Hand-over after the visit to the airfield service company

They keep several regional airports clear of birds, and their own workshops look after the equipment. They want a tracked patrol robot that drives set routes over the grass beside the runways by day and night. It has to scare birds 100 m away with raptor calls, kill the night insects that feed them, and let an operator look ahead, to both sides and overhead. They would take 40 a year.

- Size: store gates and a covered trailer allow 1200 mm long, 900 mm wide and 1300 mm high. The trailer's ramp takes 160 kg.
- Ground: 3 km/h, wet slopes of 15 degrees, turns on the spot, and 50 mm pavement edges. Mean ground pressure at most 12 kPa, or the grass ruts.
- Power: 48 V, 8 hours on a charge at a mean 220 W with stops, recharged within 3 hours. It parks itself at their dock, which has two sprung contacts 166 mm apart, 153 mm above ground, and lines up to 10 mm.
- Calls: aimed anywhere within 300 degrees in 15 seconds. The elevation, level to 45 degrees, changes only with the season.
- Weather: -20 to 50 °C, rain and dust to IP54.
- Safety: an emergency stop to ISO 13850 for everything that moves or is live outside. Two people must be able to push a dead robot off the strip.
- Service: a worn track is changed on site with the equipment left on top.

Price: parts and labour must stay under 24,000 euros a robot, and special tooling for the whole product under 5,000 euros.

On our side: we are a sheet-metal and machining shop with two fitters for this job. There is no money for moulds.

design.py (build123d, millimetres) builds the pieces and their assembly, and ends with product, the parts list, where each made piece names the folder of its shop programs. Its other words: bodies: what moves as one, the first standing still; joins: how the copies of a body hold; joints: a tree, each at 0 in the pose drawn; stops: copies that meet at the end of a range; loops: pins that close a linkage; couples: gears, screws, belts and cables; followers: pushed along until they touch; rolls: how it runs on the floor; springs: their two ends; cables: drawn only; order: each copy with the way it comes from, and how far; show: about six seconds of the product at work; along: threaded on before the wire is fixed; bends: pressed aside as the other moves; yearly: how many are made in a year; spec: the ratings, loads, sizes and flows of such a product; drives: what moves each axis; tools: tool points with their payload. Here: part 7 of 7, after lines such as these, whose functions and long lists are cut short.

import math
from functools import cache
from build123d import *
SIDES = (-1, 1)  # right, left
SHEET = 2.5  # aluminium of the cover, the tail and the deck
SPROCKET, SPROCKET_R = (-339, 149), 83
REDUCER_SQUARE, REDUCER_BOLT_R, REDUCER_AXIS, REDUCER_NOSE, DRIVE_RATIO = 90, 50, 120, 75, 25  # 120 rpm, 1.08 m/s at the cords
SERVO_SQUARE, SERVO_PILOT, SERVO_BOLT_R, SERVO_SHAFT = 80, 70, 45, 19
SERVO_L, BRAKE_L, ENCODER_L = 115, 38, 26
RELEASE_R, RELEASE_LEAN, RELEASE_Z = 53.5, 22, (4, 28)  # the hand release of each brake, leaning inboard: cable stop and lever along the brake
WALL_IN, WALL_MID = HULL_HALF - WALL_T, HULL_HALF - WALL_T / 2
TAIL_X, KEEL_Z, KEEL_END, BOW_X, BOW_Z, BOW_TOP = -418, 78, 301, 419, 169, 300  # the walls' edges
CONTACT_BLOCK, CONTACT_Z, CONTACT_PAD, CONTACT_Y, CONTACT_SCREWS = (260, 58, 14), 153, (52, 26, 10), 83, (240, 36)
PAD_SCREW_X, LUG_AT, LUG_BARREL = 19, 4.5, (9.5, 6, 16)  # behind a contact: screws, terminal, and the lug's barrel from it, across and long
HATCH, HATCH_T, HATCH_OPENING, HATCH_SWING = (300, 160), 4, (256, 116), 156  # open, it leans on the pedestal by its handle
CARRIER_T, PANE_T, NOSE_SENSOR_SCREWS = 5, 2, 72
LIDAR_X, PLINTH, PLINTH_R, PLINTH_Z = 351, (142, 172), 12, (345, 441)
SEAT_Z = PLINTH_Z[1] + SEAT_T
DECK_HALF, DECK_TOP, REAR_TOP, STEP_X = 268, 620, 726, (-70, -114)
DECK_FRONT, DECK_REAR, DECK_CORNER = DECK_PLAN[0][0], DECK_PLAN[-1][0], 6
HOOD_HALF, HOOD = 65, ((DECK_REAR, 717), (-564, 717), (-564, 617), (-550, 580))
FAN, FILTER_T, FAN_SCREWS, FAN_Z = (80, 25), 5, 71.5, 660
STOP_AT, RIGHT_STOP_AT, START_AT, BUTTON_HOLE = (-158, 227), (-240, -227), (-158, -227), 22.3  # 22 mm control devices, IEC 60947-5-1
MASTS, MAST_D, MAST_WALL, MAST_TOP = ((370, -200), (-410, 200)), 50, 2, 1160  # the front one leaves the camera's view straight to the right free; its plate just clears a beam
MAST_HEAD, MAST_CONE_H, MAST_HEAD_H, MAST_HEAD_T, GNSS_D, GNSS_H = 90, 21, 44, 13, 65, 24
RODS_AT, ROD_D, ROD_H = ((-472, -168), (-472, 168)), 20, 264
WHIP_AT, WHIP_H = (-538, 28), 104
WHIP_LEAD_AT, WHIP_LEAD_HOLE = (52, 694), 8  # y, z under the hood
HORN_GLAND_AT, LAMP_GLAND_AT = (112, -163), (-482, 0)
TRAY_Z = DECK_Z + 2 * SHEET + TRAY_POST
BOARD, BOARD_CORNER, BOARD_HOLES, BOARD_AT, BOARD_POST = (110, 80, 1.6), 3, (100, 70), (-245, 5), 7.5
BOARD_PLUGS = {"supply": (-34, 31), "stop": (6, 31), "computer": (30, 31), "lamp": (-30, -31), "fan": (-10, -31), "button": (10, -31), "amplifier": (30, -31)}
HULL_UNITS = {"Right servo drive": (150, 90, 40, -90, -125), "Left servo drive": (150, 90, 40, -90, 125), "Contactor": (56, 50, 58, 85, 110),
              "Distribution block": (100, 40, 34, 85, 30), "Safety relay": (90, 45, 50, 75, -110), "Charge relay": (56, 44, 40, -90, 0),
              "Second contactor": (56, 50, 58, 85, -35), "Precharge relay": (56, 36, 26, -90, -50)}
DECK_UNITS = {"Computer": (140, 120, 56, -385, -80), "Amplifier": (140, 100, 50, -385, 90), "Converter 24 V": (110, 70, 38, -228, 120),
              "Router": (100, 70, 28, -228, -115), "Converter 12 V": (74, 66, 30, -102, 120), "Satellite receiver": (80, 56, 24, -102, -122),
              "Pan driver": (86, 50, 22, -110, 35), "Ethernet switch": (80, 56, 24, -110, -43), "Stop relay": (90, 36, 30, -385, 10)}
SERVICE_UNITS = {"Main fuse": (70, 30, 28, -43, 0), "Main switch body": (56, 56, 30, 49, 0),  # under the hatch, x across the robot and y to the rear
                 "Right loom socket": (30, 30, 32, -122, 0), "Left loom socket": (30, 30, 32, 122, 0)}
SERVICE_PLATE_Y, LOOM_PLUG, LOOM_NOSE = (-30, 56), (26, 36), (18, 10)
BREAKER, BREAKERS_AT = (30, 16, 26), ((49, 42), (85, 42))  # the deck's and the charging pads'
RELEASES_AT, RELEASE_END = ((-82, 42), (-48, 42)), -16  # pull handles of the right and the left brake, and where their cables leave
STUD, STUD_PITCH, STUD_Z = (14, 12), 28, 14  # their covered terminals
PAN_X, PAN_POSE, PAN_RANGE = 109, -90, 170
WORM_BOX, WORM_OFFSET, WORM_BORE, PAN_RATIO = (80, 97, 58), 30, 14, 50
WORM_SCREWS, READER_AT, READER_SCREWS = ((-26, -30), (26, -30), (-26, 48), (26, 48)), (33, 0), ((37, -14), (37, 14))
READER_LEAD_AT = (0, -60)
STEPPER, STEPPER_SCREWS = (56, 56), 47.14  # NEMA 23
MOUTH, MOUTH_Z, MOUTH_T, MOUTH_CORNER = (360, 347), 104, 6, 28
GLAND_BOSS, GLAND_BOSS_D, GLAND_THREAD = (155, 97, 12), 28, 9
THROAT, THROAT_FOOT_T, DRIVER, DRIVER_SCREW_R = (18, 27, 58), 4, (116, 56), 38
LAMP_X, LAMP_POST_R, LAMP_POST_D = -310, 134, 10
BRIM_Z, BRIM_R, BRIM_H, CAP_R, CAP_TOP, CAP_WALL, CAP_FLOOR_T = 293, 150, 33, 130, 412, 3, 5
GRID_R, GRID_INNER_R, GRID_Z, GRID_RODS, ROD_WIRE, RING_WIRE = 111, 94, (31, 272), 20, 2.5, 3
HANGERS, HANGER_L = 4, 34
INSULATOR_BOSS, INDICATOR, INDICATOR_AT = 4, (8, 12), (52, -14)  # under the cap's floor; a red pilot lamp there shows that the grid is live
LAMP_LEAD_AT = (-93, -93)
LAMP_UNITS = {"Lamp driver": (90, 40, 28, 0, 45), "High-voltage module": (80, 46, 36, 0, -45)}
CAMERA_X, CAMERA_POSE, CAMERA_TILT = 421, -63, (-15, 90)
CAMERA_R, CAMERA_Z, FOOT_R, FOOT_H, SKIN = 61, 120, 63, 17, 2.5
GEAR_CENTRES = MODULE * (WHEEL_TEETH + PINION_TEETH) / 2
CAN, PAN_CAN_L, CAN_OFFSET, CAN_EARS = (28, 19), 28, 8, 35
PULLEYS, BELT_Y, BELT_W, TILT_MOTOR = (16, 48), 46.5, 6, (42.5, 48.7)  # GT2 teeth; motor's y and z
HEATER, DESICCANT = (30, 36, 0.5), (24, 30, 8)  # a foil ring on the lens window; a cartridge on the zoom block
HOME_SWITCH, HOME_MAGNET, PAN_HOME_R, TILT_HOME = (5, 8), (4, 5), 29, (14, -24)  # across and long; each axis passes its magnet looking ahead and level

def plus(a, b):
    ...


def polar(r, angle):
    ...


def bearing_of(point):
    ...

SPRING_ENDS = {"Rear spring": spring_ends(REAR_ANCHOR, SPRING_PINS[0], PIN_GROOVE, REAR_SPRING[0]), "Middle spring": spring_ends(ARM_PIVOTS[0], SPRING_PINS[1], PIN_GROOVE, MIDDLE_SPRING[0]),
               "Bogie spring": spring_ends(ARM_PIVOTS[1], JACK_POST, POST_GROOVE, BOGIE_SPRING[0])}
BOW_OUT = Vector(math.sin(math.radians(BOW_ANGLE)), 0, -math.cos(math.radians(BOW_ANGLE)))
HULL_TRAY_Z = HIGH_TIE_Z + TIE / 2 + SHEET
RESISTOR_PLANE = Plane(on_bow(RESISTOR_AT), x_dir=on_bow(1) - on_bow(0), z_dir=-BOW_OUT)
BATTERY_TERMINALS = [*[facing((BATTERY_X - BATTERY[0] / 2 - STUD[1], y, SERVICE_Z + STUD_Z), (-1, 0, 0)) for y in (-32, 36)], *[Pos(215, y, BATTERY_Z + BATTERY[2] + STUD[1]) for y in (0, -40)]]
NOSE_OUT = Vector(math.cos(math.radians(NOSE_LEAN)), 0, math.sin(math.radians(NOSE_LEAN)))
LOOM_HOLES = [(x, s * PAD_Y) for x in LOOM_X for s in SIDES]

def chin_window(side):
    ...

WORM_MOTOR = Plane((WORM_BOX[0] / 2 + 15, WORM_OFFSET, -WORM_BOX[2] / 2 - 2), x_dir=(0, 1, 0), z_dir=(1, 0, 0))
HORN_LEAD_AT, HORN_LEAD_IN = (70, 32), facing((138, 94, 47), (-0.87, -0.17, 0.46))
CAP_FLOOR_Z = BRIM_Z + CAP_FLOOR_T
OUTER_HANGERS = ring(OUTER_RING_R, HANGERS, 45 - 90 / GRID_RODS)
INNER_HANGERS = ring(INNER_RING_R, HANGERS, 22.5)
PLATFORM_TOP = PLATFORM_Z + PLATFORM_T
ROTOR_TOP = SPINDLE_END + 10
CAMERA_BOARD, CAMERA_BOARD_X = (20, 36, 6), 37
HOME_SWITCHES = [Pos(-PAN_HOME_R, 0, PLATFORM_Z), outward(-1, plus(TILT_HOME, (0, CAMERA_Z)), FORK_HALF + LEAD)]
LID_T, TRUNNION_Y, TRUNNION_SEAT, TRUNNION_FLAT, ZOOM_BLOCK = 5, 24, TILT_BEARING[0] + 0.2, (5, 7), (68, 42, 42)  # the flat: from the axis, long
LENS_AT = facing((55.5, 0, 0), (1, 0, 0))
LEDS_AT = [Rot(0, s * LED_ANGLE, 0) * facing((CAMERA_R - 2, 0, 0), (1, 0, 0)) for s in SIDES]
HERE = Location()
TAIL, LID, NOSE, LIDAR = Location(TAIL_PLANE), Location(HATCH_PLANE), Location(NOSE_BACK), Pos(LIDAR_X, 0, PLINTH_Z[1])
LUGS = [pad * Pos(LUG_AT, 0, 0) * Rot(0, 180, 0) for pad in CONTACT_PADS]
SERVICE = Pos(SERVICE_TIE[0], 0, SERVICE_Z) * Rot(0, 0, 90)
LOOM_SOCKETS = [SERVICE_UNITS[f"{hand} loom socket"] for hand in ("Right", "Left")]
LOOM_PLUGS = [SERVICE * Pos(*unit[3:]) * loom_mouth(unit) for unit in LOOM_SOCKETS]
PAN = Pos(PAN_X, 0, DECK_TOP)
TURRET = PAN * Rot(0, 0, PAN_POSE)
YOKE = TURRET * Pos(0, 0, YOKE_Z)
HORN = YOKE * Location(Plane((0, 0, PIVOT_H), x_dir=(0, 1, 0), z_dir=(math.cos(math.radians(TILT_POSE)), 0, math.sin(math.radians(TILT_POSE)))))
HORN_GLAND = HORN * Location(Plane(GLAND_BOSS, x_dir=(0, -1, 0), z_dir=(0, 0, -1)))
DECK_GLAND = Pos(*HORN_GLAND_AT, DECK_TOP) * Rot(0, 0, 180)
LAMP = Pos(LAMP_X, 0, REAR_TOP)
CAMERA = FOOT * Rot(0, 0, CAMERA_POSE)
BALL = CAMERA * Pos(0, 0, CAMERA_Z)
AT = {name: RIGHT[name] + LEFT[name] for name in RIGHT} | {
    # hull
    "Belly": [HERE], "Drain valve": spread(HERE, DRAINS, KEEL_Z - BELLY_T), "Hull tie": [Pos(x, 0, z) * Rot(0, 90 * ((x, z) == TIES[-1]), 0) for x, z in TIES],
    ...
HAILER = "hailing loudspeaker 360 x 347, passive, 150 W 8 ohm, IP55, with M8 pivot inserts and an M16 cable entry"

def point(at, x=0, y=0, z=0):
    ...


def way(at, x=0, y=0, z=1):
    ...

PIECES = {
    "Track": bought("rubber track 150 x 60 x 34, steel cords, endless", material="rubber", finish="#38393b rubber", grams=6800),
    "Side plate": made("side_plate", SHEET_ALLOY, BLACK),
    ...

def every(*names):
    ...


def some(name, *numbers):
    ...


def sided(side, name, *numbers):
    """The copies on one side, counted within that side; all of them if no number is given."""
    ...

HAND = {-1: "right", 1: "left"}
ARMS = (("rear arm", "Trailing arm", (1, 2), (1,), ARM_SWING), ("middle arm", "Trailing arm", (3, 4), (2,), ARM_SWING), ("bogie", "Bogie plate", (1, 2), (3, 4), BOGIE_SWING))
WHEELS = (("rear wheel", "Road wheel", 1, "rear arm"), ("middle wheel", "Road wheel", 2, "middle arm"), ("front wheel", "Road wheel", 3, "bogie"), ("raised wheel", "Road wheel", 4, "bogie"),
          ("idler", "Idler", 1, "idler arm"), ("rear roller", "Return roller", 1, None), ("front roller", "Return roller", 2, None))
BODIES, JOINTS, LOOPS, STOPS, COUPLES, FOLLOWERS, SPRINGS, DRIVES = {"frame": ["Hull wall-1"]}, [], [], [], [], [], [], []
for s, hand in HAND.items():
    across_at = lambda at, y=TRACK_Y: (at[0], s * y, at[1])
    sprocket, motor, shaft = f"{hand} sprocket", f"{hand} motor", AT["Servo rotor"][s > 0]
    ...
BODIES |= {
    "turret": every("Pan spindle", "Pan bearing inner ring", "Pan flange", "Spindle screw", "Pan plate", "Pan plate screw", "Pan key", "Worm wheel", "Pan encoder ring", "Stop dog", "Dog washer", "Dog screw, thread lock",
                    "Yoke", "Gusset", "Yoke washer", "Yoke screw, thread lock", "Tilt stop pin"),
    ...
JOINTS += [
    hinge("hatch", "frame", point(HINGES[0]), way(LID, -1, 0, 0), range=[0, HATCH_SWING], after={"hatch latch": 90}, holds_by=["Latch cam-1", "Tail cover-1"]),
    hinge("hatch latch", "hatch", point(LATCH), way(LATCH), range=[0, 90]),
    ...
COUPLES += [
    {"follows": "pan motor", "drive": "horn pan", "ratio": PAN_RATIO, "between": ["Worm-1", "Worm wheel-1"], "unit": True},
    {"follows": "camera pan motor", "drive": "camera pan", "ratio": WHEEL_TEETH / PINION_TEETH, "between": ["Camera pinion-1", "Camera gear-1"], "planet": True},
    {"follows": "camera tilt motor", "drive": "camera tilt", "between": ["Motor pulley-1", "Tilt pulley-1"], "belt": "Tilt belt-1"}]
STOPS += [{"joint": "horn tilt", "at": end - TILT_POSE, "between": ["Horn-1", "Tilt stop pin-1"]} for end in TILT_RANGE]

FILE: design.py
STOPS += [{"joint": "hatch", "at": HATCH_SWING, "between": ["Hatch handle-1", "Pedestal rear-1"]},
          *[{"joint": "hatch latch", "at": end, "between": ["Latch cam-1", "Latch housing-1"]} for end in (0, 90)]]
DRIVES += [
    {"joint": "horn pan", "by": ["Pan stepper case-1", "Pan stepper rotor-1"], "rated": 15, "peak": 17, "speed": 30},
    {"joint": "camera pan", "by": ["Camera motor-1", "Camera motor shaft-1"], "rated": 0.45, "peak": 0.7, "speed": 60},
    {"joint": "camera tilt", "by": ["Camera stepper-1", "Camera stepper shaft-1"], "rated": 0.05, "peak": 0.06, "speed": 40}]


# ---- What is joined without screws

def joined(how, first, second):
    """Each copy of the first list to its share of the second."""
    count = max(len(first), len(second))
    return [[first[k * len(first) // count], second[k * len(second) // count], how] for k in range(count)]


JOINS = [join for how, pairs in {
    "weld": [("Cover side", "Pedestal front"), ("Cover side", "Pedestal rear"), ("Cover side", "Sill"), ("Cover side", "Bonnet"), ("Cover side", "Chin"), ("Cover side", "Front liner"),
             ("Sill", "Pedestal front"), ("Sill", "Pedestal rear"), ("Sill", "Front liner"), ("Sill", "Left rear liner"), ("Sill", "Right rear liner"), ("Pedestal rear", "Left rear liner"),
             ("Pedestal rear", "Right rear liner"), ("Cover side", "Leg pad"), ("Cover side", "Cover rail"), ("Bonnet", "Nose plate"), ("Chin", "Nose plate"), ("Bonnet", "Pedestal front"), ("Plinth front", "Plinth back"),
             ("Plinth front", "Bonnet"), ("Plinth back", "Bonnet"), ("Plinth front", "Plinth cap"), ("Plinth back", "Plinth cap"),
             ("Right skirt", "Left skirt"), ("Right skirt", "Deck top"), ("Left skirt", "Deck top"), ("Deck beam", "Deck top"),
             ("Front mast plate", "Deck top"), ("Front mast plate", "Right skirt"), ("Rear mast plate", "Deck top"), ("Rear mast plate", "Left skirt"),
             ("Door frame", "Right skirt"), ("Lamp ring", "Deck top"), ("Hood cheek", "Hood"), ("Hood", "Right skirt"), ("Hood cheek", "Right skirt"), ("Gusset", "Yoke")],
    "press": [("Drive bearing inner ring", "Drive shaft"), ("Drive bearing outer ring", "Bearing housing"), ("Drive seal", "Bearing housing"), ("Pan seal", "Pan drum"), ("Camera pan seal", "Camera foot"), ("Tilt seal", "Trunnion"),
              ("Camera bearing inner ring", "Camera foot"), ("Camera bearing outer ring", "Camera platform"), ("Tilt bearing inner ring", "Trunnion"), ("Tilt stop pin", "Yoke"), ("Guide pin", "Idler pin"),
              ("Deck nut", "Deck floor"), ("Deck unit nut", "Deck tray"), ("Board post", "Deck tray"), ("Fan nut", "Right skirt"),
              ("Worm wheel", "Pan spindle"), ("Reducer output", "Drive shaft"),  # keyed push fits, held endwise by the reducers' own bearings
              ("Worm", "Pan stepper rotor"), ("Reducer input", "Servo rotor"),  # the reducers' clamping hubs
              ("UV tube", "Lamp socket")],  # plugged in, and held by the socket's rubber boot
    "glue": [("Door seal", "Door frame"), ("Rail gasket", "Cover rail"), ("Cover shim", "Cover side"), ("Deck seal", "Deck floor"), ("Corner bead", "Deck floor"), ("Deck shim", "Deck floor"),
             ("Cap gasket", "Lamp cap"), ("Window heater", "Lens window"), ("Desiccant", "Zoom camera block"), ("Nose window", "Nose plate"), ("Ground sensor", "Chin"), ("Hatch gasket", "Tail cover"), ("Stop ring", "Stop post"), ("Friction washer", "Horn"), ("Pan encoder ring", "Pan spindle"),
             ("Ledge seal", "Tail cover"), ("Tail seal", "Tail cover"), ("Seam flap", "Tail cover"), ("Fan filter", "Right skirt"), ("Exhaust filter", "Deck floor"),
             ("Slip ring rotor", "Camera body"), ("Tilt bearing outer ring", "Camera body"), ("Lens window", "Camera ball"), ("Camera lamp", "Camera ball")],
}.items() for a, b in pairs for join in joined(how, every(a), every(b))]
JOINS += [join for tape in ("Reflector", "White reflector") for join in joined("glue", every(tape), every("Right skirt", "Left skirt"))]
JOINS += [["Camera pinion-1", "Camera motor shaft-1", "glue"], ["Motor pulley-1", "Camera stepper shaft-1", "glue"],
          ["Trunnion-1", "Ball lid-1", "glue"], ["Trunnion-2", "Camera ball-1", "glue"],
          ["Tilt pulley-1", "Trunnion-2", "press"]]  # held by its two set screws
JOINS += [join for a, b in (("Belly", "Hull wall"), ("Tail panel", "Hull wall"), ("Contact block", "Tail panel"), ("Contact pad", "Contact block"), ("Brake resistor", "Belly"), ("Hatch handle", "Hatch"),
                            ("Lamp base", "Deck top"), ("Pilot lamp", "Cap floor"), ("Cheek cover", "Camera body"), ("Ball lid", "Camera ball"),
                            ("Hinge frame leaf", "Tail cover"), ("Pan drum", "Deck top"), ("Camera foot", "Deck top"), ("Mast foot", "Deck top")) for join in joined("glue", every(a), every(b))]
JOINS += joined("press", every("Hull unit nut"), ["Hull tray-1"] * 2 * len(HULL_UNITS) + ["Service plate-1"] * 2 * len(SERVICE_UNITS))
JOINS += joined("press", every("Loom plug"), every("Right loom socket", "Left loom socket"))  # pushed in, and locked by their bayonet rings
JOINS += joined("weld", every("Mast foot"), every("Front mast", "Rear mast")) + joined("weld", every("Mast head"), every("Front mast", "Rear mast"))
JOINS += joined("weld", every("Grid hanger"), ["Outer grid ring-2", "Inner grid ring-2"])
JOINS += joined("weld", every("Deck rest"), every("Right skirt", "Left skirt"))
JOINS += joined("glue", every("Home switch"), every("Camera platform", "Camera body")) + [["Home magnet-1", "Camera gear-1", "press"], ["Home magnet-2", "Ball lid-1", "glue"]]
JOINS += [[rod, hoop_copy, "weld"] for rods, hoops in (("Straight rod", "Outer grid ring"), ("Cranked rod", "Inner grid ring")) for rod in every(rods) for hoop_copy in every(hoops)]
for s in SIDES:
    JOINS += joined("press", sided(s, "Wheel bearing outer ring"), sided(s, "Road wheel") + sided(s, "Idler") + sided(s, "Return roller"))
    JOINS += joined("press", sided(s, "Arm bush"), sided(s, "Trailing arm") + sided(s, "Bogie plate") + sided(s, "Idler arm"))


# ---- Order of assembly

ABOVE, BELOW, AHEAD, BEHIND = (0, 0, 1), (0, 0, -1), (1, 0, 0), (-1, 0, 0)


def put(copies, side=None, travel=60):
    copies = every(copies) if isinstance(copies, str) else copies
    return [{"put": copies} | ({"from": list(side), "travel": travel} if side else {})]


def fit(copies, travel=60, sign=1):
    """Copies that come in along their own axes, a step for each way."""
    ways = {}
    for copy in every(copies) if isinstance(copies, str) else copies:
        name, number = copy.rsplit("-", 1)
        ways.setdefault(tuple(way(AT[name][int(number) - 1], z=sign)), []).append(copy)
    return [step for side, group in ways.items() for step in put(group, side, travel)]


def group(name, steps, side=None, travel=60):
    """Built on the bench, then brought in as one."""
    return [{"group": name, "steps": steps}, *put([f"@{name}"], side, travel)]


def wheel_set(s, k, axle, side=None, cups=()):
    """Wheel k of a side, with its bearings and axle."""
    name, piece, number, _ = WHEELS[k - 1]
    bearings = [sided(s, "Wheel bearing inner ring", n) + sided(s, "Wheel bearing outer ring", n) for n in (2 * k - 1, 2 * k)]
    keepers = sided(s, "Wheel circlip", 2 * number - 1, 2 * number) if cups else sided(s, "Idler spacer" if piece == "Idler" else "Axle spacer", 2 * number - 1, 2 * number)
    return group(f"{HAND[s]} {name} set", [*put(sided(s, piece, number)), *fit(sided(s, "Seat O-ring", 2 * k - 1, 2 * k), 30), *fit(bearings[0], 30), *put(axle, (0, s, 0), 170), *fit(bearings[1], 80),
                                          *fit(keepers, 80), *fit(cups, sign=-1)], side, 170)


def cheek(s, plate, number, bush, side):
    """An arm's plate with its bush pressed in."""
    return group(f"{HAND[s]} cheek {bush}", [*put(sided(s, plate, number)), *fit(sided(s, "Arm bush", bush), 20, -1)], side)


def hooked_on(copy, spring, lift, out):
    """Slid along a post or pin with the spring's hook lifted, and dropped into the groove."""
    return [{"put": [copy], "path": [way(AT[spring][0], z=lift), [0, out, 0]]}]


def arm_set(s, k):
    out, name, spring = (0, s, 0), f"{HAND[s]} {ARMS[k - 1][0]} set", list(SPRING_ENDS)[k - 1]
    steps = [*cheek(s, "Trailing arm", 2 * k - 1, 2 * k - 1, None), *wheel_set(s, k, sided(s, "Wheel axle", k), out), *put(sided(s, "Spring pin", k) + sided(s, "Pivot post", k) + sided(s, "Arm brace", k), out, 170),
             *fit(sided(s, "Axle nut", 2 * k - 1) + sided(s, "Pin screw, thread lock", 2 * k - 1) + sided(s, "Brace screw, thread lock", 4 * k - 3, 4 * k - 1)), *fit(sided(s, "Post foot", k), sign=-1), *hooked_on(*sided(s, spring), spring, 1.5, s * 120)]
    return [{"group": name, "steps": steps}, *hooked_on(f"@{name}", spring, -4, s * 200)]


def front_set(s):
    """Bogie and idler arm on their common post, with the jack between them."""
    on, out, inn, name = lambda piece, *numbers: sided(s, piece, *numbers), (0, s, 0), (0, -s, 0), f"{HAND[s]} front set"
    springs = [step for copy, end in zip(on("Bogie spring"), SIDES) for step in hooked_on(copy, "Bogie spring", 2, end * s * 60)]
    steps = [*put(on("Pivot post", 3)), *cheek(s, "Bogie plate", 1, 5, inn), *cheek(s, "Idler arm", 1, 7, inn), *put(on("Post foot", 3), inn),
             *wheel_set(s, 3, on("Wheel axle", 3), out), *wheel_set(s, 4, on("Wheel axle", 4), out), *wheel_set(s, 5, on("Idler axle"), out),
             *put(on("Idler pin"), out, 150), *fit(on("Recoil washer"), 130, -1), *fit(on("Recoil spring"), 130, -1), *fit(on("Jack nut"), 150, -1), *fit(on("Jack circlip"), 30), *fit(on("Guide pin"), 30, -1),
             *put(on("Arm brace", 3), out, 150), *group(f"{HAND[s]} jack post set", [*put(on("Jack post")), *springs], out, 150), *fit(on("Pin washer", 1)),
             *fit(on("Axle nut", 5, 7, 9) + on("Pin screw, thread lock", 5) + on("Jack post screw, thread lock", 1) + on("Brace screw, thread lock", 9, 11)), *fit(on("Jack spring")), *fit(on("Jack sleeve"), sign=-1), *fit(on("Jack screw"), 160)]
    return [{"group": name, "steps": steps}, *hooked_on(f"@{name}", "Bogie spring", -4, s * 200)]


def stop_steps(s, numbers, paths):
    posts = [step for n, path in zip(numbers, paths)
             for step in ({"group": f"{HAND[s]} stop {n}", "steps": [*put(sided(s, "Stop post", n)), *fit(sided(s, "Stop ring", n))]}, {"put": [f"@{HAND[s]} stop {n}"], "path": path})]
    return [*posts, *fit(sided(s, "Stop screw seal", *numbers), 40), *fit(sided(s, "Stop screw, thread lock", *numbers), 40)]

def drive_steps(s):
    on, out, inn, hand = lambda name, *numbers: sided(s, name, *numbers), (0, s, 0), (0, -s, 0), HAND[s]
    bearing = lambda n: on("Drive bearing inner ring", n) + on("Drive bearing outer ring", n)
    return [*group(f"{hand} gearmotor", [*put(on("Reducer case") + on("Reducer output") + on("Reducer input")),
                                         *put(on("Servo stator") + on("Servo rotor") + on("Servo brake") + on("Servo encoder"), AHEAD), *fit(on("Servo screw, thread lock"), 200)], BEHIND, 360),
            *group(f"{hand} drive shaft set", [*put(on("Bearing housing")), *put(bearing(1), inn, 30), *put(on("Drive shaft"), out, 160), *put(bearing(2), out, 100), *put(on("Drive circlip"), inn),
                                               *put(on("Seal sleeve"), out, 80), *put(on("Drive seal"), out, 80), *put(on("Drive key"), AHEAD, 70), *put(on("Housing O-ring"), inn, 80)], out, 100),
            *fit(on("Wall screw seal", 1, 2, 3, 4), 150), *fit(on("Housing screw, thread lock"), 110)]


def gear_steps(s):
    """The arms go on hanging down, their springs slack. A bench jack under each wheel in turn then stretches the spring, and the lower stop is screwed on."""
    on, out, inn, hand = lambda name, *numbers: sided(s, name, *numbers), (0, s, 0), (0, -s, 0), HAND[s]
    return [*put(on("Post foot", 4), out), *put(on("Spring post"), out), *arm_set(s, 1), *arm_set(s, 2), *front_set(s), *fit(on("Post screw seal")), *fit(on("Post screw, thread lock", 1, 2, 3, 4)),
            *cheek(s, "Trailing arm", 2, 2, out), *cheek(s, "Trailing arm", 4, 4, out), *cheek(s, "Bogie plate", 2, 6, out), *cheek(s, "Idler arm", 2, 8, out), *fit(on("Pin washer", 2)),
            *fit(on("Axle nut", *range(2, 11, 2)) + on("Post spacer")),
            *fit(on("Pin screw, thread lock", 2, 4, 6) + on("Jack post screw, thread lock", 2) + on("Brace screw, thread lock", *range(2, 13, 2))),
            *stop_steps(s, (1, 3, 5), ([[0, 0, -100]], [[0, 0, -100]], [[0, 1.5 * s, 0], [-28, 0, -10], [0, 0, -100]])),
            *wheel_set(s, 6, on("Roller axle", 1), ABOVE, on("Axle cup", 1, 2)), *wheel_set(s, 7, on("Roller axle", 2), ABOVE, on("Axle cup", 3, 4)), *fit(on("Post screw, thread lock", 5, 6)),
            *group(f"{hand} sprocket set", [*put(on("Sprocket disc")), *put(on("Sprocket hub"), inn), *fit(on("Hub screw, thread lock")),
                                            *group(f"{hand} star set", [*put(on("Sprocket star")), *fit(on("Tooth insert"))], inn), *put(on("Sprocket ring"), inn), *fit(on("Tooth screw"))], out, 120),
            *put(on("Hub washer"), out), *fit(on("Shaft screw, thread lock"))]


def tie_screws(*ties):
    return [*fit([copy for s in SIDES for copy in sided(s, "Wall screw seal", *[4 + k for k in ties])], 200), *fit([copy for s in SIDES for copy in sided(s, "Tie screw", *ties)], 200)]


TRAY_EARS = 2 * len(HULL_UNITS)
HULL_STEPS = [
    *put(["Hull wall-1"]), *put(some("Hull tie", 1, 2, 3, 6), (0, 1, 0)), *put(["Hull wall-2"], (0, 1, 0)), *tie_screws(1, 2, 3, 6),
    *group("belly set", [*put("Belly"), *fit("Drain valve", sign=-1), *fit("Brake resistor"), *fit("Resistor screw")], tuple(BOW_OUT), 120), *fit("Belly screw", 30),
    *[step for s in SIDES for step in stop_steps(s, (2, 4, 6), [[[0, 100 * s, 0]]] * 3)], *drive_steps(-1), *drive_steps(1), *put(["Hull tie-5"], ABOVE, 120), *tie_screws(5), *gear_steps(-1), *gear_steps(1),
    *put("Battery", ABOVE, 240), *fit("Battery screw", 240), *put(["Hull tie-4"], ABOVE), *tie_screws(4),
    *group("power tray", [*put("Hull tray"), *fit(every("Hull unit nut")[:TRAY_EARS]), *put(every(*HULL_UNITS), ABOVE, 80), *fit(every("Hull unit screw, thread lock")[:TRAY_EARS], 80)], ABOVE), *fit("Hull tray screw", 80),
    *group("service set", [*put("Service plate"), *fit(every("Hull unit nut")[TRAY_EARS:]), *put(every("Main fuse", "Right loom socket", "Left loom socket"), ABOVE), *put(every("Main switch body", "Main switch knob"), ABOVE),
                           *fit(every("Hull unit screw, thread lock")[TRAY_EARS:]), *put(every("Deck breaker", "Charge breaker"), BELOW), *fit("Breaker nut"),
                           *fit("Release handle"), *fit("Release nut"), *fit("Loom plug")], ABOVE, 120), *fit("Service plate screw", 120),
    *group("tail set", [*put("Contact block"), *put("Contact pad", BEHIND), *fit("Contact pad screw"), *fit("Cable lug"), *fit("Contact terminal screw"), *put("Tail panel", AHEAD), *fit("Contact block screw")], BEHIND),
    *fit("Tail screw"), *fit("Tail tie screw"), *group("tail cover set", [
        *put("Tail cover"), *fit(every("Hatch gasket", "Ledge seal", "Tail seal")), *put(["Seam flap-1"], (0, 1, 0)), *put(["Seam flap-2"], (0, -1, 0)),
        *group("hatch set", [*put("Hatch"), *fit("Hatch handle"), *fit("Handle screw"), *fit(every("Latch housing", "Latch insert")), *fit(["M22 lock nut-3"]),
                             *[step for k in (1, 2) for step in fit(some("Hinge lid leaf", k) + some("Hinge frame leaf", k))], *fit(some("Hinge screw", 1, 2, 3, 4))], way(LID)),
        *fit(some("Hinge screw", 5, 6, 7, 8), 12), *fit("Latch cam", 20, -1), *fit("Latch screw", 20)], ABOVE, 160)]
COVER_STEPS = [
    *group("cover", [
        *put(["Cover side-1"]), *put("Sill", (0, 1, 0)), *put(every("Front liner", "Right rear liner", "Left rear liner"), ABOVE, 120), *put("Pedestal front", AHEAD), *put("Pedestal rear", BEHIND),
        *put("Bonnet", ABOVE, 220), *put("Chin", BELOW), *put(["Cover side-2"], (0, 1, 0)), *put("Leg pad", ABOVE), *put("Cover rail", BELOW), *put("Nose plate", tuple(NOSE_OUT)),
        *group("plinth", [*put("Plinth front"), *put("Plinth back", BEHIND), *put("Plinth cap", ABOVE)], ABOVE, 120),
        *put("Nose window", tuple(-NOSE_OUT), 20), *group("nose sensor set", [*put("Sensor carrier"), *fit("Obstacle sensor", sign=-1), *fit("Sensor screw")], tuple(-NOSE_OUT), 20), *fit("Nose screw"),
        *put("Rail gasket", BELOW, 30), *fit("Cover shim", 30), *fit("Ground sensor", 15, -1), *fit("Tie mount", 15), *fit("Tie mount screw")], ABOVE, 220), *fit("Cover screw", 200),
    *[{"put": [track], "in_place": "wound"} for track in every("Track")],  # endless: hung on the sprocket, then lifted over the idler, which is swung back with the jack run out
    *[step for s in SIDES for step in put(sided(s, "Side plate"), (0, s, 0))], *fit("Plate screw, thread lock"),
    *group("lidar set", [*put("Lidar"), *put("Lidar seat", BELOW), *fit("Lidar screw"), *put("Pillar", ABOVE, 100), *fit("Pillar foot screw"), *put("Hanger", ABOVE, 100), *fit("Pillar screw")], ABOVE),
    *fit("Seat screw", 110), *put("Crown", ABOVE)]
PAN_STEPS = [
    *group("pan unit", [
        *put("Pan drum"), *group("pan spindle set", [*put("Pan spindle"), *put(every("Pan bearing inner ring", "Pan bearing outer ring"), BELOW, 100)], BELOW, 80),
        *fit("Pan bearing screw", 90), *put("Dog washer", BELOW, 90), *put("Stop dog", BELOW, 90), *fit("Dog screw, thread lock", 90), *put("Pan encoder ring", BELOW, 80),
        *put("Pan seal", ABOVE), *put("Pan flange", ABOVE), *fit("Spindle screw"), *put("Pan plate", ABOVE), *fit("Pan plate screw"),
        *group("pan base set", [*put("Pan base"), *put(every("Pan encoder reader", "Pan stop buffer", "Pan grommet"), ABOVE), *fit("Reader screw")], BELOW, 90), *put("Pan key", way(TURRET, 1, 0, 0), 110)], ABOVE),
    *fit("Drum screw"), *fit("Pan base screw"),
    *group("pan gearmotor", [*put(every("Worm reducer case", "Worm wheel", "Worm")), *put(every("Pan stepper case", "Pan stepper rotor"), AHEAD), *fit("Pan stepper screw", 80)], BELOW, 80), *fit("Worm reducer screw", 80)]
LAMP_STEPS = [
    *group("insect lamp", [
        *put("Cap floor"), *put(every("Lamp socket", "Pilot lamp") + ["Lamp gland-2", "Vent-3"], BELOW), *fit("Socket screw"),
        *put(every(*LAMP_UNITS, "Grid insulator") + some("M12 lock nut", 4, 5), ABOVE), *put("Insulator circlip", BELOW, 30), *fit("Lamp unit screw"),
        *group("outer grid", [*put(["Outer grid ring-2"]), *put(some("Grid hanger", 1, 2, 3, 4), ABOVE), *put("Straight rod", BELOW)], BELOW, 80),
        *group("inner grid", [*put(["Inner grid ring-2"]), *put(some("Grid hanger", 5, 6, 7, 8), ABOVE), *put("Cranked rod", BELOW), *put(["Inner grid ring-1"], BELOW)], BELOW, 300),
        *put(["Outer grid ring-1"], BELOW), *put("Grid nut", ABOVE), *put("UV tube", BELOW, 260), *put("Lamp post", BELOW, 300), *fit("Lamp top screw"),
        *group("lamp cap set", [*put("Lamp cap"), *put("Cap gasket", BELOW), *put("Eye seal", ABOVE), *put("Eye bolt", ABOVE), *fit("Eye nut", 130)], ABOVE), *fit("Cap screw", 320),
        *group("lamp base set", [*put("Lamp base"), *put("Tube holder", ABOVE), *fit("Holder screw")], BELOW, 100)], ABOVE), *fit("Lamp foot seal", 200), *fit("Lamp foot screw", 200),
    *put("Lamp cage", ABOVE, 460), *fit("Cage screw")]
CAMERA_LEFT, CAMERA_RIGHT = way(CAMERA, 0, 1, 0), way(CAMERA, 0, -1, 0)
CAMERA_STEPS = [
    *group("ball camera", [
        *put("Camera foot"), *put(every("Camera gear", "Camera pan seal"), ABOVE), *fit("Gear screw"), *fit(["Home magnet-1"]), *put(every("Slip ring body", "Slip ring rotor"), BELOW), *fit("Slip ring screw"),
        *group("camera platform set", [
            *put("Camera platform"), *put("Platform O-ring", BELOW, 20), *put(["Camera bearing inner ring-1", "Camera bearing outer ring-1"], BELOW), *put(["Camera bearing inner ring-2", "Camera bearing outer ring-2"], ABOVE),
            *put(["Camera motor-1", "Camera motor shaft-1"], ABOVE), *fit("Camera motor screw"), *put("Camera pinion", BELOW), *put("Camera controller", ABOVE),
            *fit(["Home switch-1"]), *fit("Platform screw")], ABOVE), *put("Camera circlip", ABOVE),
        *group("camera head", [
            *put("Camera body"), *put(["Tilt bearing inner ring-1", "Tilt bearing outer ring-1"], CAMERA_RIGHT), *put(["Tilt bearing inner ring-2", "Tilt bearing outer ring-2"], CAMERA_LEFT),
            *group("camera ball set", [*put("Camera ball"), *group("window set", [*put("Lens window"), *fit("Window heater", 10, -1)], way(BALL * LENS_AT)), *fit("Camera lamp"),
                                       *group("zoom set", [*put("Ball lid"), *fit(["Home magnet-2"]), *put("Zoom camera block", CAMERA_LEFT), *fit("Zoom block screw"), *fit("Desiccant")], CAMERA_RIGHT, 80),
                                        *fit("Lid screw"), *fit("Tilt seal", 20)], ABOVE, 130),
            *fit("Trunnion"), *put("Tilt pulley", CAMERA_LEFT), *fit(["Home switch-2"]),
            *group("tilt motor set", [*put("Motor bracket"), *put(["Camera stepper-1", "Camera stepper shaft-1"], CAMERA_RIGHT), *fit("Tilt motor screw"), *fit("Tilt motor nut"),
                                      *put("Motor pulley", CAMERA_LEFT)], BELOW, 70),
            {"put": ["Tilt belt-1"], "in_place": "wound"},  # endless: laid on with the bracket slid up, which is then drawn down and screwed tight
            *fit("Bracket screw")], ABOVE), *fit("Shell screw"),
        *put(["Cheek cover-1"], CAMERA_RIGHT), *put(["Cheek cover-2"], CAMERA_LEFT), *fit("Cheek screw", 30)], ABOVE), *fit("Camera foot screw", 80)]
MAST_STEPS = [step for k, mast in enumerate(("Front mast", "Rear mast"), 1) for step in group(f"mast {k}", [
    *put(some("Mast foot", k)), *put(mast, ABOVE), *put(some("Mast head", k), ABOVE),  # the antenna is screwed in with its lead plugged on and hanging free
    *group(f"antenna {k}", [*put(some("Satellite antenna base", k) + some("Satellite antenna dome", k)), *put(some("Antenna adapter", k), BELOW)], ABOVE)], ABOVE)]
MAST_STEPS += [{"put": some("Mast screw", k, k + 4), "path": [[0, 0, 300], [*polar(20, 90 * k - 45), 0], [0, 0, 300]]} for k in range(1, 5)] + put("Mast grommet", BELOW, 200)
DECK_STEPS = [
    *group("deck floor set", [
        *put("Deck floor"), {"put": every("Corner bead"), "in_place": "poured"}, *fit("Deck nut", 20),
        *fit(every("Deck shim", "Exhaust filter"), 20), *put("Deck seal", ABOVE), *put("Rubber mount", ABOVE), *fit(some("Mount screw", 1, 2, 3, 4)), *fit(some("Vent", 1, 2)), *fit(some("M12 lock nut", 1, 2)),
        *group("electronics tray", [*put("Deck tray"), *put(every("Deck unit nut", "Board post"), BELOW), *put(every(*DECK_UNITS), ABOVE, 80), *fit("Deck unit screw", 80),
                                    *put("Payload board", ABOVE), *fit("Board screw")], ABOVE),
        *fit(some("Mount screw", 5, 6, 7, 8), 80)], ABOVE), *fit("Floor screw"), *fit("Leg grommet", 30), *fit("Crown screw"),
    *group("deck", [
        *put("Deck top"), *put(every("Deck beam", "Front mast plate", "Rear mast plate"), BELOW), *put("Lamp ring", ABOVE),
        *group("right skirt set", [*put("Door frame"), *fit("Door nut", 20), *put("Right skirt", (0, -1, 0)), *fit("Fan nut")], (0, -1, 0)), *put("Left skirt", (0, 1, 0)), *put("Deck rest", BELOW),
        *group("hood set", [*put("Hood"), *put(["Hood cheek-1"], (0, -1, 0)), *put(["Hood cheek-2"], (0, 1, 0))], BEHIND), *fit(every("Reflector", "White reflector")), *put("Door seal", (0, -1, 0)),
        *put(every("Emergency stop body", "Emergency stop head"), ABOVE), *put(every("Start button body", "Start button dome"), ABOVE), *put(every("Rod antenna", "Whip antenna", "Deck gland") + ["Lamp gland-1"], ABOVE),
        *put(some("M22 lock nut", 1, 2, 4) + every("M16 lock nut") + ["M12 lock nut-3"], BELOW, 200), *put("Whip nut", BELOW, 160), *fit("Whip grommet"), *put("Fan", AHEAD), *fit("Fan screw"),
        {"put": every("Fan filter"), "path": [[-10, 0, 0], [0, 0, -160]]},
        *PAN_STEPS, *LAMP_STEPS, *CAMERA_STEPS, *MAST_STEPS], ABOVE, 150), *fit("Deck screw"), *put("Service door", (0, -1, 0)), *fit("Door screw")]
HORN_STEPS = [
    *group("yoke set", [*put("Yoke"), *put("Gusset", ABOVE, 300)], ABOVE), *fit("Yoke washer"), *fit("Yoke screw, thread lock"),
    *group("loudspeaker", [
        *put(every(*[name for name, piece in PIECES.items() if piece.get("bought") == HAILER])), *fit("Horn gland"), *fit("Friction washer")], ABOVE, 300),
    *fit("Pivot screw, thread lock"), *fit("Tilt stop pin"), *fit("Clamp knob")]
ORDER = HULL_STEPS + COVER_STEPS + DECK_STEPS + HORN_STEPS


# ---- Cables
# 48 V rail: battery, 50 Ah. Plus runs on 16 mm2 through the 80 A fuse and the main switch, both under the tail hatch, to the distribution block, and minus straight to its other bar.
#   From there through two contactors in series to two servo drives (15 A, 45 A peak, 10 mm2 each), and back to the minus bar. The precharge relay fills the drives through 22 ohm
#   (2.4 A) before it closes the second contactor. Each drive feeds its motor, its brake and its encoder by a cable of their own; the right one switches the braking resistor for both.
#   A 20 A breaker beside the main switch, and fed from its stud by 10 mm2, feeds both converters by two cores up the left rear leg. All leads between hull and upper body part at two plugs under the hatch.
#   The pads on the tail charge the battery (20 A) through a 30 A breaker under the hatch and the charge relay; the battery's own board works its coil through the same cable,
#   and keeps the pads dead off the dock. No fuse lies anywhere but under the hatch. Two pull handles there release the brakes by Bowden cables, without any supply.
# 24 V rail: converter, 15 A. Amplifier and horn (7 A), pan driver with its stepper and encoder (3 A), safety relay with the coils that it switches (1.5 A), and the payload board (2 A),
#   whose four switched outputs are the insect lamp with its grid, the fan, the start button's lamp and the amplifier's enable.
# 12 V rail: converter, 10 A. Computer (3 A), router, satellite receiver and Ethernet switch; lidar, camera and nose sensors take power and data by one cable each.
#   The camera's two motors have a feed of their own (1 A); its controller reads their encoders and a home switch on each axis, and switches the window's heater.
# Stop circuit: the red buttons' break contacts, two on each, run in series to the safety relay. It drops both contactors, and with them the track drives and brakes, and the stop relay in the deck, which
#   breaks the supplies of the pan driver, the camera's motors and the lamp with its grid, and tells the board to mute the horn. The green button resets it, but only if the mirror
#   contacts of all three have closed. CAN runs from the computer down the right rear leg to both servo drives, and on to the battery.
# The leads of the deck's shell lie in service loops: they are plugged with the shell hung 250 mm above its floor. The door on the right reaches computer and router.
# On the payload board the supply (JST VH), the stop contact (PH), the bus (XH, 3 pins) and the outputs (XH, 2 pins, all with 24 V on pin 1) don't take each other's leads.
# Thin cables have all the cores of their load, and each ends in a keyed plug; cores, plugs and ties aren't drawn

RED, BLACK_LEAD, ORANGE, GREY_LEAD, GREEN = "red plastic", "black rubber", "orange plastic", "grey plastic", "#3fae49 plastic"


def station(body, at, heading):
    return [body, [round(v, 2) for v in at], [round(v, 4) for v in Vector(heading).normalized()]]


def laid(d, *bends, body="frame", at=HERE):
    """Straight runs from bend to bend, each of 3.5 diameters' radius."""
    points = [Vector(point(at, *p)) for p in bends]
    runs = [(b - a).normalized() for a, b in zip(points, points[1:])]
    stations = [station(body, points[0], runs[0])]
    for p, a, b in zip(points[1:], runs, runs[1:]):
        setback = 3.5 * d * math.tan(math.radians(a.get_angle(b) / 2))
        stations += [station(body, p - a * setback, a), station(body, p + b * setback, b)]
    return [*stations, station(body, points[-1], runs[-1])]


def cable(d, finish, *bends, **where):
    return {"d": d, "finish": finish, "through": laid(d, *bends, **where)}


def plug(name, along=0):
    """The floor of a unit's socket, or a plug on the payload board."""
    if name in BOARD_PLUGS:
        return *plus(BOARD_AT, BOARD_PLUGS[name]), TRAY_Z + BOARD_POST + BOARD[2]
    for units, base in ((HULL_UNITS, (0, HULL_TRAY_Z)), (DECK_UNITS, (0, TRAY_Z)), (LAMP_UNITS, (LAMP_X, REAR_TOP + CAP_FLOOR_Z))):
        if name in units:
            _, _, high, x, y = units[name]
            return base[0] + x + along, y, base[1] + high - 6


def on_controller(x, y):
    return CAMERA_BOARD_X + x, y, PLATFORM_TOP + CAMERA_BOARD[2] + 3


def rise(start, z):
    return start, (*start[:2], z)


def drop(z, end):
    return (*end[:2], z), end


def hop(d, finish, start, z, end):
    return cable(d, finish, *rise(start, z), *drop(z, end))


def leg(k, shift, z0, z1):
    """Up or down a leg of the pedestal: rear right, rear left, front right, front left."""
    return [(*plus(LOOM_HOLES[k], shift), z) for z in (z0, z1)]


def stud(name, side):
    _, wide, _, x, _ = SERVICE_UNITS[name]
    return point(SERVICE, x + side * STUD_PITCH / 2, -wide / 2 - STUD[1], STUD_Z)


def from_deck(k, lane, shift, z):
    """From height z down a rear leg to its plug under the hatch; three leads lie side by side."""
    s, (x, y, low) = SIDES[k], point(LOOM_PLUGS[k], z=LOOM_PLUG[1] / 2 + 8 * lane)
    wide = s * (176 + 7 * lane)
    return *leg(k, shift, z, 420), (-250, wide, 312), (x, wide, low), (x, y + s * LOOM_PLUG[0] / 2, low)


def from_socket(k, lane, z):
    """From the back of a loom's socket forward, and up to height z."""
    x, y, low = point(LOOM_PLUGS[k], z=-LOOM_SOCKETS[k][1])
    return (x, y + 9 * lane, low), *rise((-226, y + 9 * lane, low), z)


def breaker_tab(k, side, face=-1):
    """On the front (-1) or the back of a breaker."""
    return point(SERVICE, BREAKERS_AT[k][0] + side * 8, BREAKERS_AT[k][1] + face * BREAKER[1] / 2, 4 - SHEET - BREAKER[2])


def level(z, *places):
    return [(*p, z) for p in places]


def ahead(start, x):
    return start, (x, *start[1:])


PLUS, MINUS, CHARGE_SOCKET, CAN_SOCKET = map(point, BATTERY_TERMINALS)
MOTOR_X, MOTOR_Y = SPROCKET[0] + REDUCER_NOSE, WALL_IN - REDUCER_AXIS
MINUS_LUG, PLUS_LUG = (point(lug, LUG_BARREL[0], 0, LUG_BARREL[2]) for lug in LUGS)
CABLES = [
    cable(7, RED, PLUS, stud("Main fuse", 1)), cable(7, RED, *ahead(stud("Main fuse", -1), -262), (-262, -60, 300), (-256, 38, 300), *ahead(stud("Main switch body", -1), -256)[::-1]),
    cable(7, RED, *ahead(stud("Main switch body", 1), -254), (-246, 50, 356), *drop(356, plug("Distribution block", -12))),
    cable(5, BLACK_LEAD, *ahead(MINUS_LUG, TAIL_X + 28), *level(CONTACT_Z, (TAIL_X + 28, -12), (-238, -12)), (-238, -12, 360), *drop(360, plug("Charge relay", -9))),
    cable(5, RED, *ahead(PLUS_LUG, TAIL_X + 26), *ahead(breaker_tab(1, -1, 1), TAIL_X + 26)[::-1]),
    cable(5, RED, *ahead(breaker_tab(1, 1), -250), (-250, BREAKERS_AT[1][0] + 8, 378), *drop(378, plug("Charge relay", -1))),
    cable(7, BLACK_LEAD, *ahead(MINUS, -228), (-228, MINUS[1], 349), *drop(349, plug("Distribution block", -20))), hop(7, RED, plug("Distribution block", 12), 385, plug("Contactor", -9)),
    hop(6, BLACK_LEAD, plug("Distribution block", -4), 374, plug("Right servo drive", 22)), hop(6, BLACK_LEAD, plug("Distribution block", 4), 366, plug("Left servo drive", 22)),
    hop(7, RED, plug("Contactor", -1), 392, plug("Second contactor", 10)),
    hop(6, RED, plug("Second contactor", -11), 398, plug("Right servo drive", 13)), hop(6, RED, plug("Second contactor", -4), 382, plug("Left servo drive", 13)),
    hop(5, RED, plug("Precharge relay", 6), 372, plug("Second contactor", 3)), hop(4, GREY_LEAD, plug("Safety relay", 20), 406, plug("Precharge relay", -6)),
    hop(3, GREY_LEAD, plug("Safety relay", 16), 420, plug("Contactor", 12)), hop(5, GREY_LEAD, plug("Right servo drive", 4), 390, plug("Left servo drive", 4)),
    hop(8, BLACK_LEAD, plug("Charge relay", 9), 364, CHARGE_SOCKET), hop(4, GREY_LEAD, plug("Left servo drive", 33), 372, CAN_SOCKET),
    cable(4, BLACK_LEAD, tuple(RESISTOR_PLANE.from_local_coords((0, -30, 24))), tuple(RESISTOR_PLANE.from_local_coords((0, -30, 50))), (320, -70, 310), (200, -70, 356), *drop(356, plug("Right servo drive", -3))),
    cable(6, RED, *ahead(breaker_tab(0, -1), -236), (-236, 50, 250), stud("Main switch body", 1)),
    cable(4, RED, *ahead(breaker_tab(0, 1), -300), (-270, 113, 204), *from_socket(1, -1, 204)[::-1]), cable(4, BLACK_LEAD, *from_socket(1, -0.4, 412), *drop(412, plug("Distribution block", 23))),
    cable(8, BLACK_LEAD, *rise(plug("Converter 24 V", 20), 650), *from_deck(1, 0, (4, 3), 650)),
    cable(5, "yellow plastic", (*STOP_AT, REAR_TOP - 46), *level(655, STOP_AT, (-330, STOP_AT[1]), (-330, 180)), *from_deck(1, 1, (-6, 3), 655)),
    hop(3, "yellow plastic", (*RIGHT_STOP_AT, REAR_TOP - 46), 668.5, (STOP_AT[0] + 6, STOP_AT[1], REAR_TOP - 46)),
    cable(5, "yellow plastic", *from_socket(1, 1, 428), *drop(428, plug("Safety relay", -16))),
    cable(5, GREY_LEAD, *rise(plug("Stop relay", 19), 664), *from_deck(1, -1, (-1, -6), 664)), cable(5, GREY_LEAD, *from_socket(1, 0.3, 402), *drop(402, plug("Safety relay"))),
    cable(5, GREY_LEAD, *rise(plug("Computer", 28), 660), *from_deck(0, -1, (0, 5), 660)), cable(5, GREY_LEAD, *from_socket(0, 1, 402), *drop(402, plug("Right servo drive", 33))),
    cable(4, RED, *rise(plug("Converter 24 V", 5), 696), *from_deck(0, 0, (5, -2), 696)), cable(4, RED, *from_socket(0, 0, 410), *drop(410, plug("Safety relay", -8))),
    cable(3, GREY_LEAD, *rise((START_AT[0] + 5, START_AT[1], REAR_TOP - 46), 655), *level(655, (-330, START_AT[1]), (-330, -190)), *from_deck(0, 1, (-5, -2), 655)),
    cable(3, GREY_LEAD, *from_socket(0, -1, 416), *drop(416, plug("Safety relay", 8)))]
for s, drive in zip(SIDES, ("Right servo drive", "Left servo drive")):
    y, z = s * MOTOR_Y, SPROCKET[1]
    ground, stop = chin_window(s).offset(-SHEET - 14), point(AT["Servo brake"][s > 0], RELEASE_R)
    CABLES += [
        cable(8, ORANGE, *rise(plug(drive, -31), 368), *drop(368, (MOTOR_X + 25, y, z + SERVO_SQUARE / 2))),
        cable(4, BLACK_LEAD, *rise(plug(drive, -21), 382), (-226, y + s * 18, 382), (-226, y + s * 18, 222), *drop(222, (MOTOR_X + SERVO_L + BRAKE_L / 2, y, z + SERVO_SQUARE / 2 - 2))),
        cable(5, GREEN, *rise(plug(drive, -12), 392), (-226, y - s * 18, 392), (-226, y - s * 18, 238), *drop(238, (MOTOR_X + SERVO_L + BRAKE_L + ENCODER_L / 2, y, z + 32))),
        cable(4, BLACK_LEAD, *rise(point(AT["Release handle"][s > 0], z=RELEASE_END), stop[2]), (-300, *stop[1:]), point(AT["Servo brake"][s > 0], RELEASE_R, 0, SERVO_L + RELEASE_Z[1])),
        cable(3, BLACK_LEAD, tuple(ground.origin), tuple(ground.offset(-14).origin), (430, s * 140, 312), (230, s * 150, 312), *leg(2 + (s > 0), (6, 0), 345, 580), (10, s * 190, 580), (-100, s * 190, 580),
              (-200, s * 160, 672), *drop(672, plug("Computer", -20 + 4 * s)))]
CABLES += [
    cable(4, BLACK_LEAD, point(NOSE, 0, -22, -CARRIER_T - 26), point(NOSE, 0, -22, -70), (230, -120, 322), *leg(2, (-4, 0), 356, 588), (-100, -200, 588), (-200, -170, 680), *drop(680, plug("Computer", -8))),
    cable(6, GREY_LEAD, (LIDAR_X, 0, SEAT_Z), (LIDAR_X, 0, 326), (230, 120, 326), *leg(3, (-4, 0), 356, 586), (-70, 200, 586), (-125, 60, 645), *drop(645, plug("Ethernet switch", -14))),
    cable(5, GREY_LEAD, (CAMERA_X, 0, DECK_TOP - 2), *level(582, (CAMERA_X, 0), (CAMERA_X, -130), (-10, -130)), (-70, -70, 606), *drop(625, plug("Ethernet switch", -4))),
    cable(5, BLACK_LEAD, point(PAN * Location(WORM_MOTOR), 0, 0, STEPPER[1]), (PAN_X + 140, WORM_OFFSET, 589), (PAN_X + 140, 90, 584), (-10, 80, 584), (-70, 60, 604), *drop(622, plug("Pan driver", 2))),
    cable(3, BLACK_LEAD, point(PAN, READER_AT[0], -17.5, 11), point(PAN, READER_AT[0], -40, 20), point(PAN, *READER_LEAD_AT, 20), point(PAN, *READER_LEAD_AT, -30), *level(590, (80, -200), (10, -200)), (10, -10, 586), (-70, 10, 606),
          *drop(612, plug("Pan driver", 12))),
    cable(5, BLACK_LEAD, (*MASTS[0], MAST_TOP - GNSS_H - 16), *level(572, MASTS[0], (340, -90), (260, -215), (-10, -215)), (-70, -190, 600), *drop(622, plug("Satellite receiver", -4))),
    cable(5, BLACK_LEAD, (*MASTS[1], MAST_TOP - GNSS_H - 16), *level(690, MASTS[1], (MASTS[1][0], -122)), *drop(690, plug("Satellite receiver", -14))),
    *[cable(4, BLACK_LEAD, (*at, REAR_TOP - 12), *level(668, at, bight), *drop(668, plug("Router", along))) for at, bight, along in zip(RODS_AT, ((-450, 40), (-170, 168)), (-20, -12))],
    cable(3, BLACK_LEAD, (*WHIP_AT, HOOD[0][1] - 9), (*WHIP_AT, WHIP_LEAD_AT[1]), (WHIP_AT[0], *WHIP_LEAD_AT), (-150, *WHIP_LEAD_AT), *drop(WHIP_LEAD_AT[1], plug("Router", -4))),
    hop(6, BLACK_LEAD, plug("Converter 24 V", 10), 636, plug("Converter 12 V", -12)), hop(6, RED, plug("Converter 24 V", -22), 645, plug("Amplifier", 26)),
    hop(4, RED, plug("Converter 24 V", -10), 625, plug("supply")), hop(3, GREY_LEAD, plug("Stop relay", 14), 632, plug("stop")),
    hop(4, RED, plug("Converter 24 V"), 656, plug("Stop relay", 9)), hop(4, RED, plug("Stop relay", 4), 642, plug("Pan driver", -16)), hop(3, RED, plug("Converter 12 V", -17), 672, plug("Stop relay", -1)),
    cable(3, RED, *rise(plug("Stop relay", -6), 688), (-160, 100, 688), (-70, 130, 606), *level(586, (-30, 130), (CAMERA_X, 130), (CAMERA_X, 4)), (CAMERA_X, 4, DECK_TOP - 2)),
    *[hop(4, RED, plug("Converter 12 V", 5 * k - 3), 640 + 6 * k, plug(name, 15)) for k, name in enumerate(("Satellite receiver", "Ethernet switch", "Router", "Computer"))],
    *[hop(4, GREY_LEAD, plug("Computer", 6 * k - 2), 652 + 5 * k, end) for k, end in enumerate((plug("computer"), plug("Ethernet switch", 6), plug("Amplifier", 10)))],
    hop(4, GREY_LEAD, plug("Ethernet switch", 1), 630, plug("Router", 6)), hop(3, GREY_LEAD, plug("Satellite receiver", 6), 676, plug("Computer", -30)),
    hop(3, GREY_LEAD, plug("Pan driver", -8), 684, plug("Computer", 21)), hop(3, GREY_LEAD, plug("amplifier"), 638, plug("Amplifier")),
    hop(3, BLACK_LEAD, plug("button"), 640, (START_AT[0] - 5, START_AT[1], REAR_TOP - 46)),
    cable(3, BLACK_LEAD, *rise(plug("fan"), 648), *level(FAN_Z, (-255, 160), (-440, 160), (-440, 0), (DECK_REAR + SHEET + FAN[1], 0))),
    cable(5, GREEN, *rise(plug("Amplifier", -20), 700), (-190, -185, 700), (-100, -180, 576), *drop(576, (*HORN_GLAND_AT, DECK_TOP - 8))),
    # insect lamp
    hop(4, BLACK_LEAD, plug("lamp"), 648, plug("Stop relay", -12)),
    cable(4, BLACK_LEAD, *rise(plug("Stop relay", -18), 706), *level(706, (-403, -120), (LAMP_GLAND_AT[0], -120), LAMP_GLAND_AT), (*LAMP_GLAND_AT, 760), point(LAMP, -LAMP_POST_R - 8, 0, 70), point(LAMP, -LAMP_POST_R - 9, 0, 225), point(LAMP, -125, -70, 232),
          point(LAMP, *LAMP_LEAD_AT, 240), point(LAMP, *LAMP_LEAD_AT, 314), point(LAMP, -50, -50, 314), point(LAMP, -50, -50, 350), *drop(REAR_TOP + 350, plug("Lamp driver", -16))),
    hop(3, BLACK_LEAD, plug("Lamp driver", -6), REAR_TOP + 360, plug("High-voltage module", -4)), hop(3, BLACK_LEAD, plug("Lamp driver", 12), REAR_TOP + 345, (LAMP_X, 0, REAR_TOP + BRIM_Z)),
    hop(2, RED, plug("Lamp driver", 19), REAR_TOP + 340, point(LAMP, *INDICATOR_AT, BRIM_Z + 2 * CAP_FLOOR_T)),
    *[hop(2.5, RED, plug("High-voltage module", along), REAR_TOP + 352, point(LAMP, *at, GRID_Z[1] + RING_WIRE / 2 + HANGER_L)) for along, at in ((6, OUTER_HANGERS[3]), (14, INNER_HANGERS[0]))],
    # horn: the wrapped cable lies in a loop behind the drum
    {"d": 12, "finish": "#c9cbbd plastic", "through": [
        station("frame", point(DECK_GLAND, 30, 0, 18), (-1, 0, 0)), station("frame", (-5, -140, 632), (-1, 1, 0.05)),
        station("turret", point(YOKE, -150, 10, -44), way(YOKE, 0, 1, 0.25)), station("turret", point(YOKE, -110, 140, 70), way(YOKE, 0.4, 0.4, 1)),
        station("turret", point(YOKE, -78, 160, 150), way(YOKE, 0.3, 0, 1))]},
    {"d": 6, "finish": GREEN, "through": [
        station("turret", point(YOKE, -78, 160, 150), way(YOKE, 0.3, 0, 1)), station("horn", point(HORN, 155, 46, -76), way(HORN, 0, 0.2, 1)),
        station("horn", point(HORN, 155, 47, -44), way(HORN)), station("horn", point(HORN_GLAND, 30, 0, 36), way(HORN, 0, 1, 0))]},
    *[cable(1.5, finish, plus(GLAND_BOSS, (0, -30, -36)), plus(GLAND_BOSS, (0, 0, -36)), point(HORN_LEAD_IN, z=-21), point(HORN_LEAD_IN, z=2), (*HORN_LEAD_AT, -45), (*HORN_LEAD_AT, -81),
            (*polar(DRIVER[0] / 2 - 6, bearing_of(HORN_LEAD_AT)), -81), body="horn", at=HORN * Pos(-0.3 * s, 0.8 * s)) for s, finish in zip(SIDES, (BLACK_LEAD, RED))],

    # camera
    *[cable(1.5, BLACK_LEAD, *bends, body="camera", at=CAMERA) for bends in (
        [(0, 0, ROTOR_TOP), (0, 0, 52.5), (0, -16, 52.5), *drop(46, on_controller(0, 0))],
        [*rise(on_controller(-4, 0), 42), *level(42, (15, -15), (-PAN_HOME_R, -15)), *drop(42, point(HOME_SWITCHES[0], z=HOME_SWITCH[1]))],
        [*rise(on_controller(0, -5), 43), (20, -47, 43), (TILT_HOME[0], -52, 64), point(HOME_SWITCHES[1], z=14), point(HOME_SWITCHES[1], z=HOME_SWITCH[1])])],
    *[cable(1.5, finish, *bends, body="camera", at=CAMERA) for step, finish in ((0, BLACK_LEAD), (2, RED)) for bends in (
        [*rise(on_controller(-4, step - 5), 47 - step), (*plus((0, CAN_OFFSET - GEAR_CENTRES), polar(CAN[0] / 2, 40)), 47 - step)],
        [*rise(on_controller(step, 5), 41), (30 + step, 33 + step, TILT_MOTOR[1] - CAN_OFFSET), (CAN[0] / 2, 33 + step, TILT_MOTOR[1] - CAN_OFFSET)])],
    {"d": 1.5, "finish": BLACK_LEAD, "through": laid(1.5, *rise(on_controller(4, -5), 45), (12, -50, 45), (0, -56.5, 80), (0, -56.5, CAMERA_Z), (0, -46, CAMERA_Z), body="camera", at=CAMERA)
     + [station("ball", point(BALL, 0, -ZOOM_BLOCK[1] / 2), way(BALL, 0, 1, 0))]},
    *[cable(1.5, RED, (10, 0, s * ZOOM_BLOCK[2] / 2), (10, 0, s * 27), (30, 0, s * 27), point(led, z=-8), body="ball", at=BALL) for s, led in zip((1, -1), LEDS_AT)],
    cable(1.5, RED, (24, -12, -ZOOM_BLOCK[2] / 2), (24, -12, -26), (36, -12, -26), (41, -11, -12), (LENS_AT.position.X - 3 - HEATER[2], -11, -12), body="ball", at=BALL),
]

product = {
    "name": "Tracked airport bird-control patrol robot", "yearly": 40, "pieces": PIECES, "bodies": BODIES, "joins": JOINS, "joints": JOINTS, "loops": LOOPS, "stops": STOPS, "couples": COUPLES,
    "followers": FOLLOWERS, "springs": SPRINGS, "drives": DRIVES, "cables": CABLES, "order": ORDER,
    "bends": [sided(s, "Track") + sided(s, "Idler") for s in SIDES],  # the idler pushes the track out as the arms free it
    "rolls": {"along": [1, 0, 0], "wheels": [[f"{HAND[s]} sprocket", *sided(s, "Sprocket disc")] for s in SIDES]},
    "tools": [{"on": "Horn-1", "at": point(HORN, z=MOUTH_Z), "payload_kg": 0}],  # it carries nothing but its own horn, lamp and sensors
    "show": [{"move": {"roll": 600, "camera pan": -CAMERA_POSE}, "seconds": 1.5},
             {"move": {"camera pan": 120, "camera tilt": 50}, "seconds": 1},
             {"move": {"horn pan": 180, "roll": 900}, "seconds": 2},
             {"light": True, "seconds": 0.5},
             {"move": {"horn pan": 0, "horn tilt": -25, "camera pan": 0, "camera tilt": 0}, "seconds": 1.5}],  # the horn's tilt is set by hand
    "spec": {"size": [1100, 780, 1160], "grams": 150000, "volts": 48, "watts": 220, "run_hours": 8, "use": "outdoor, vehicle", "celsius": [-20, 50], "hot": {"Window heater-1": 40}}}
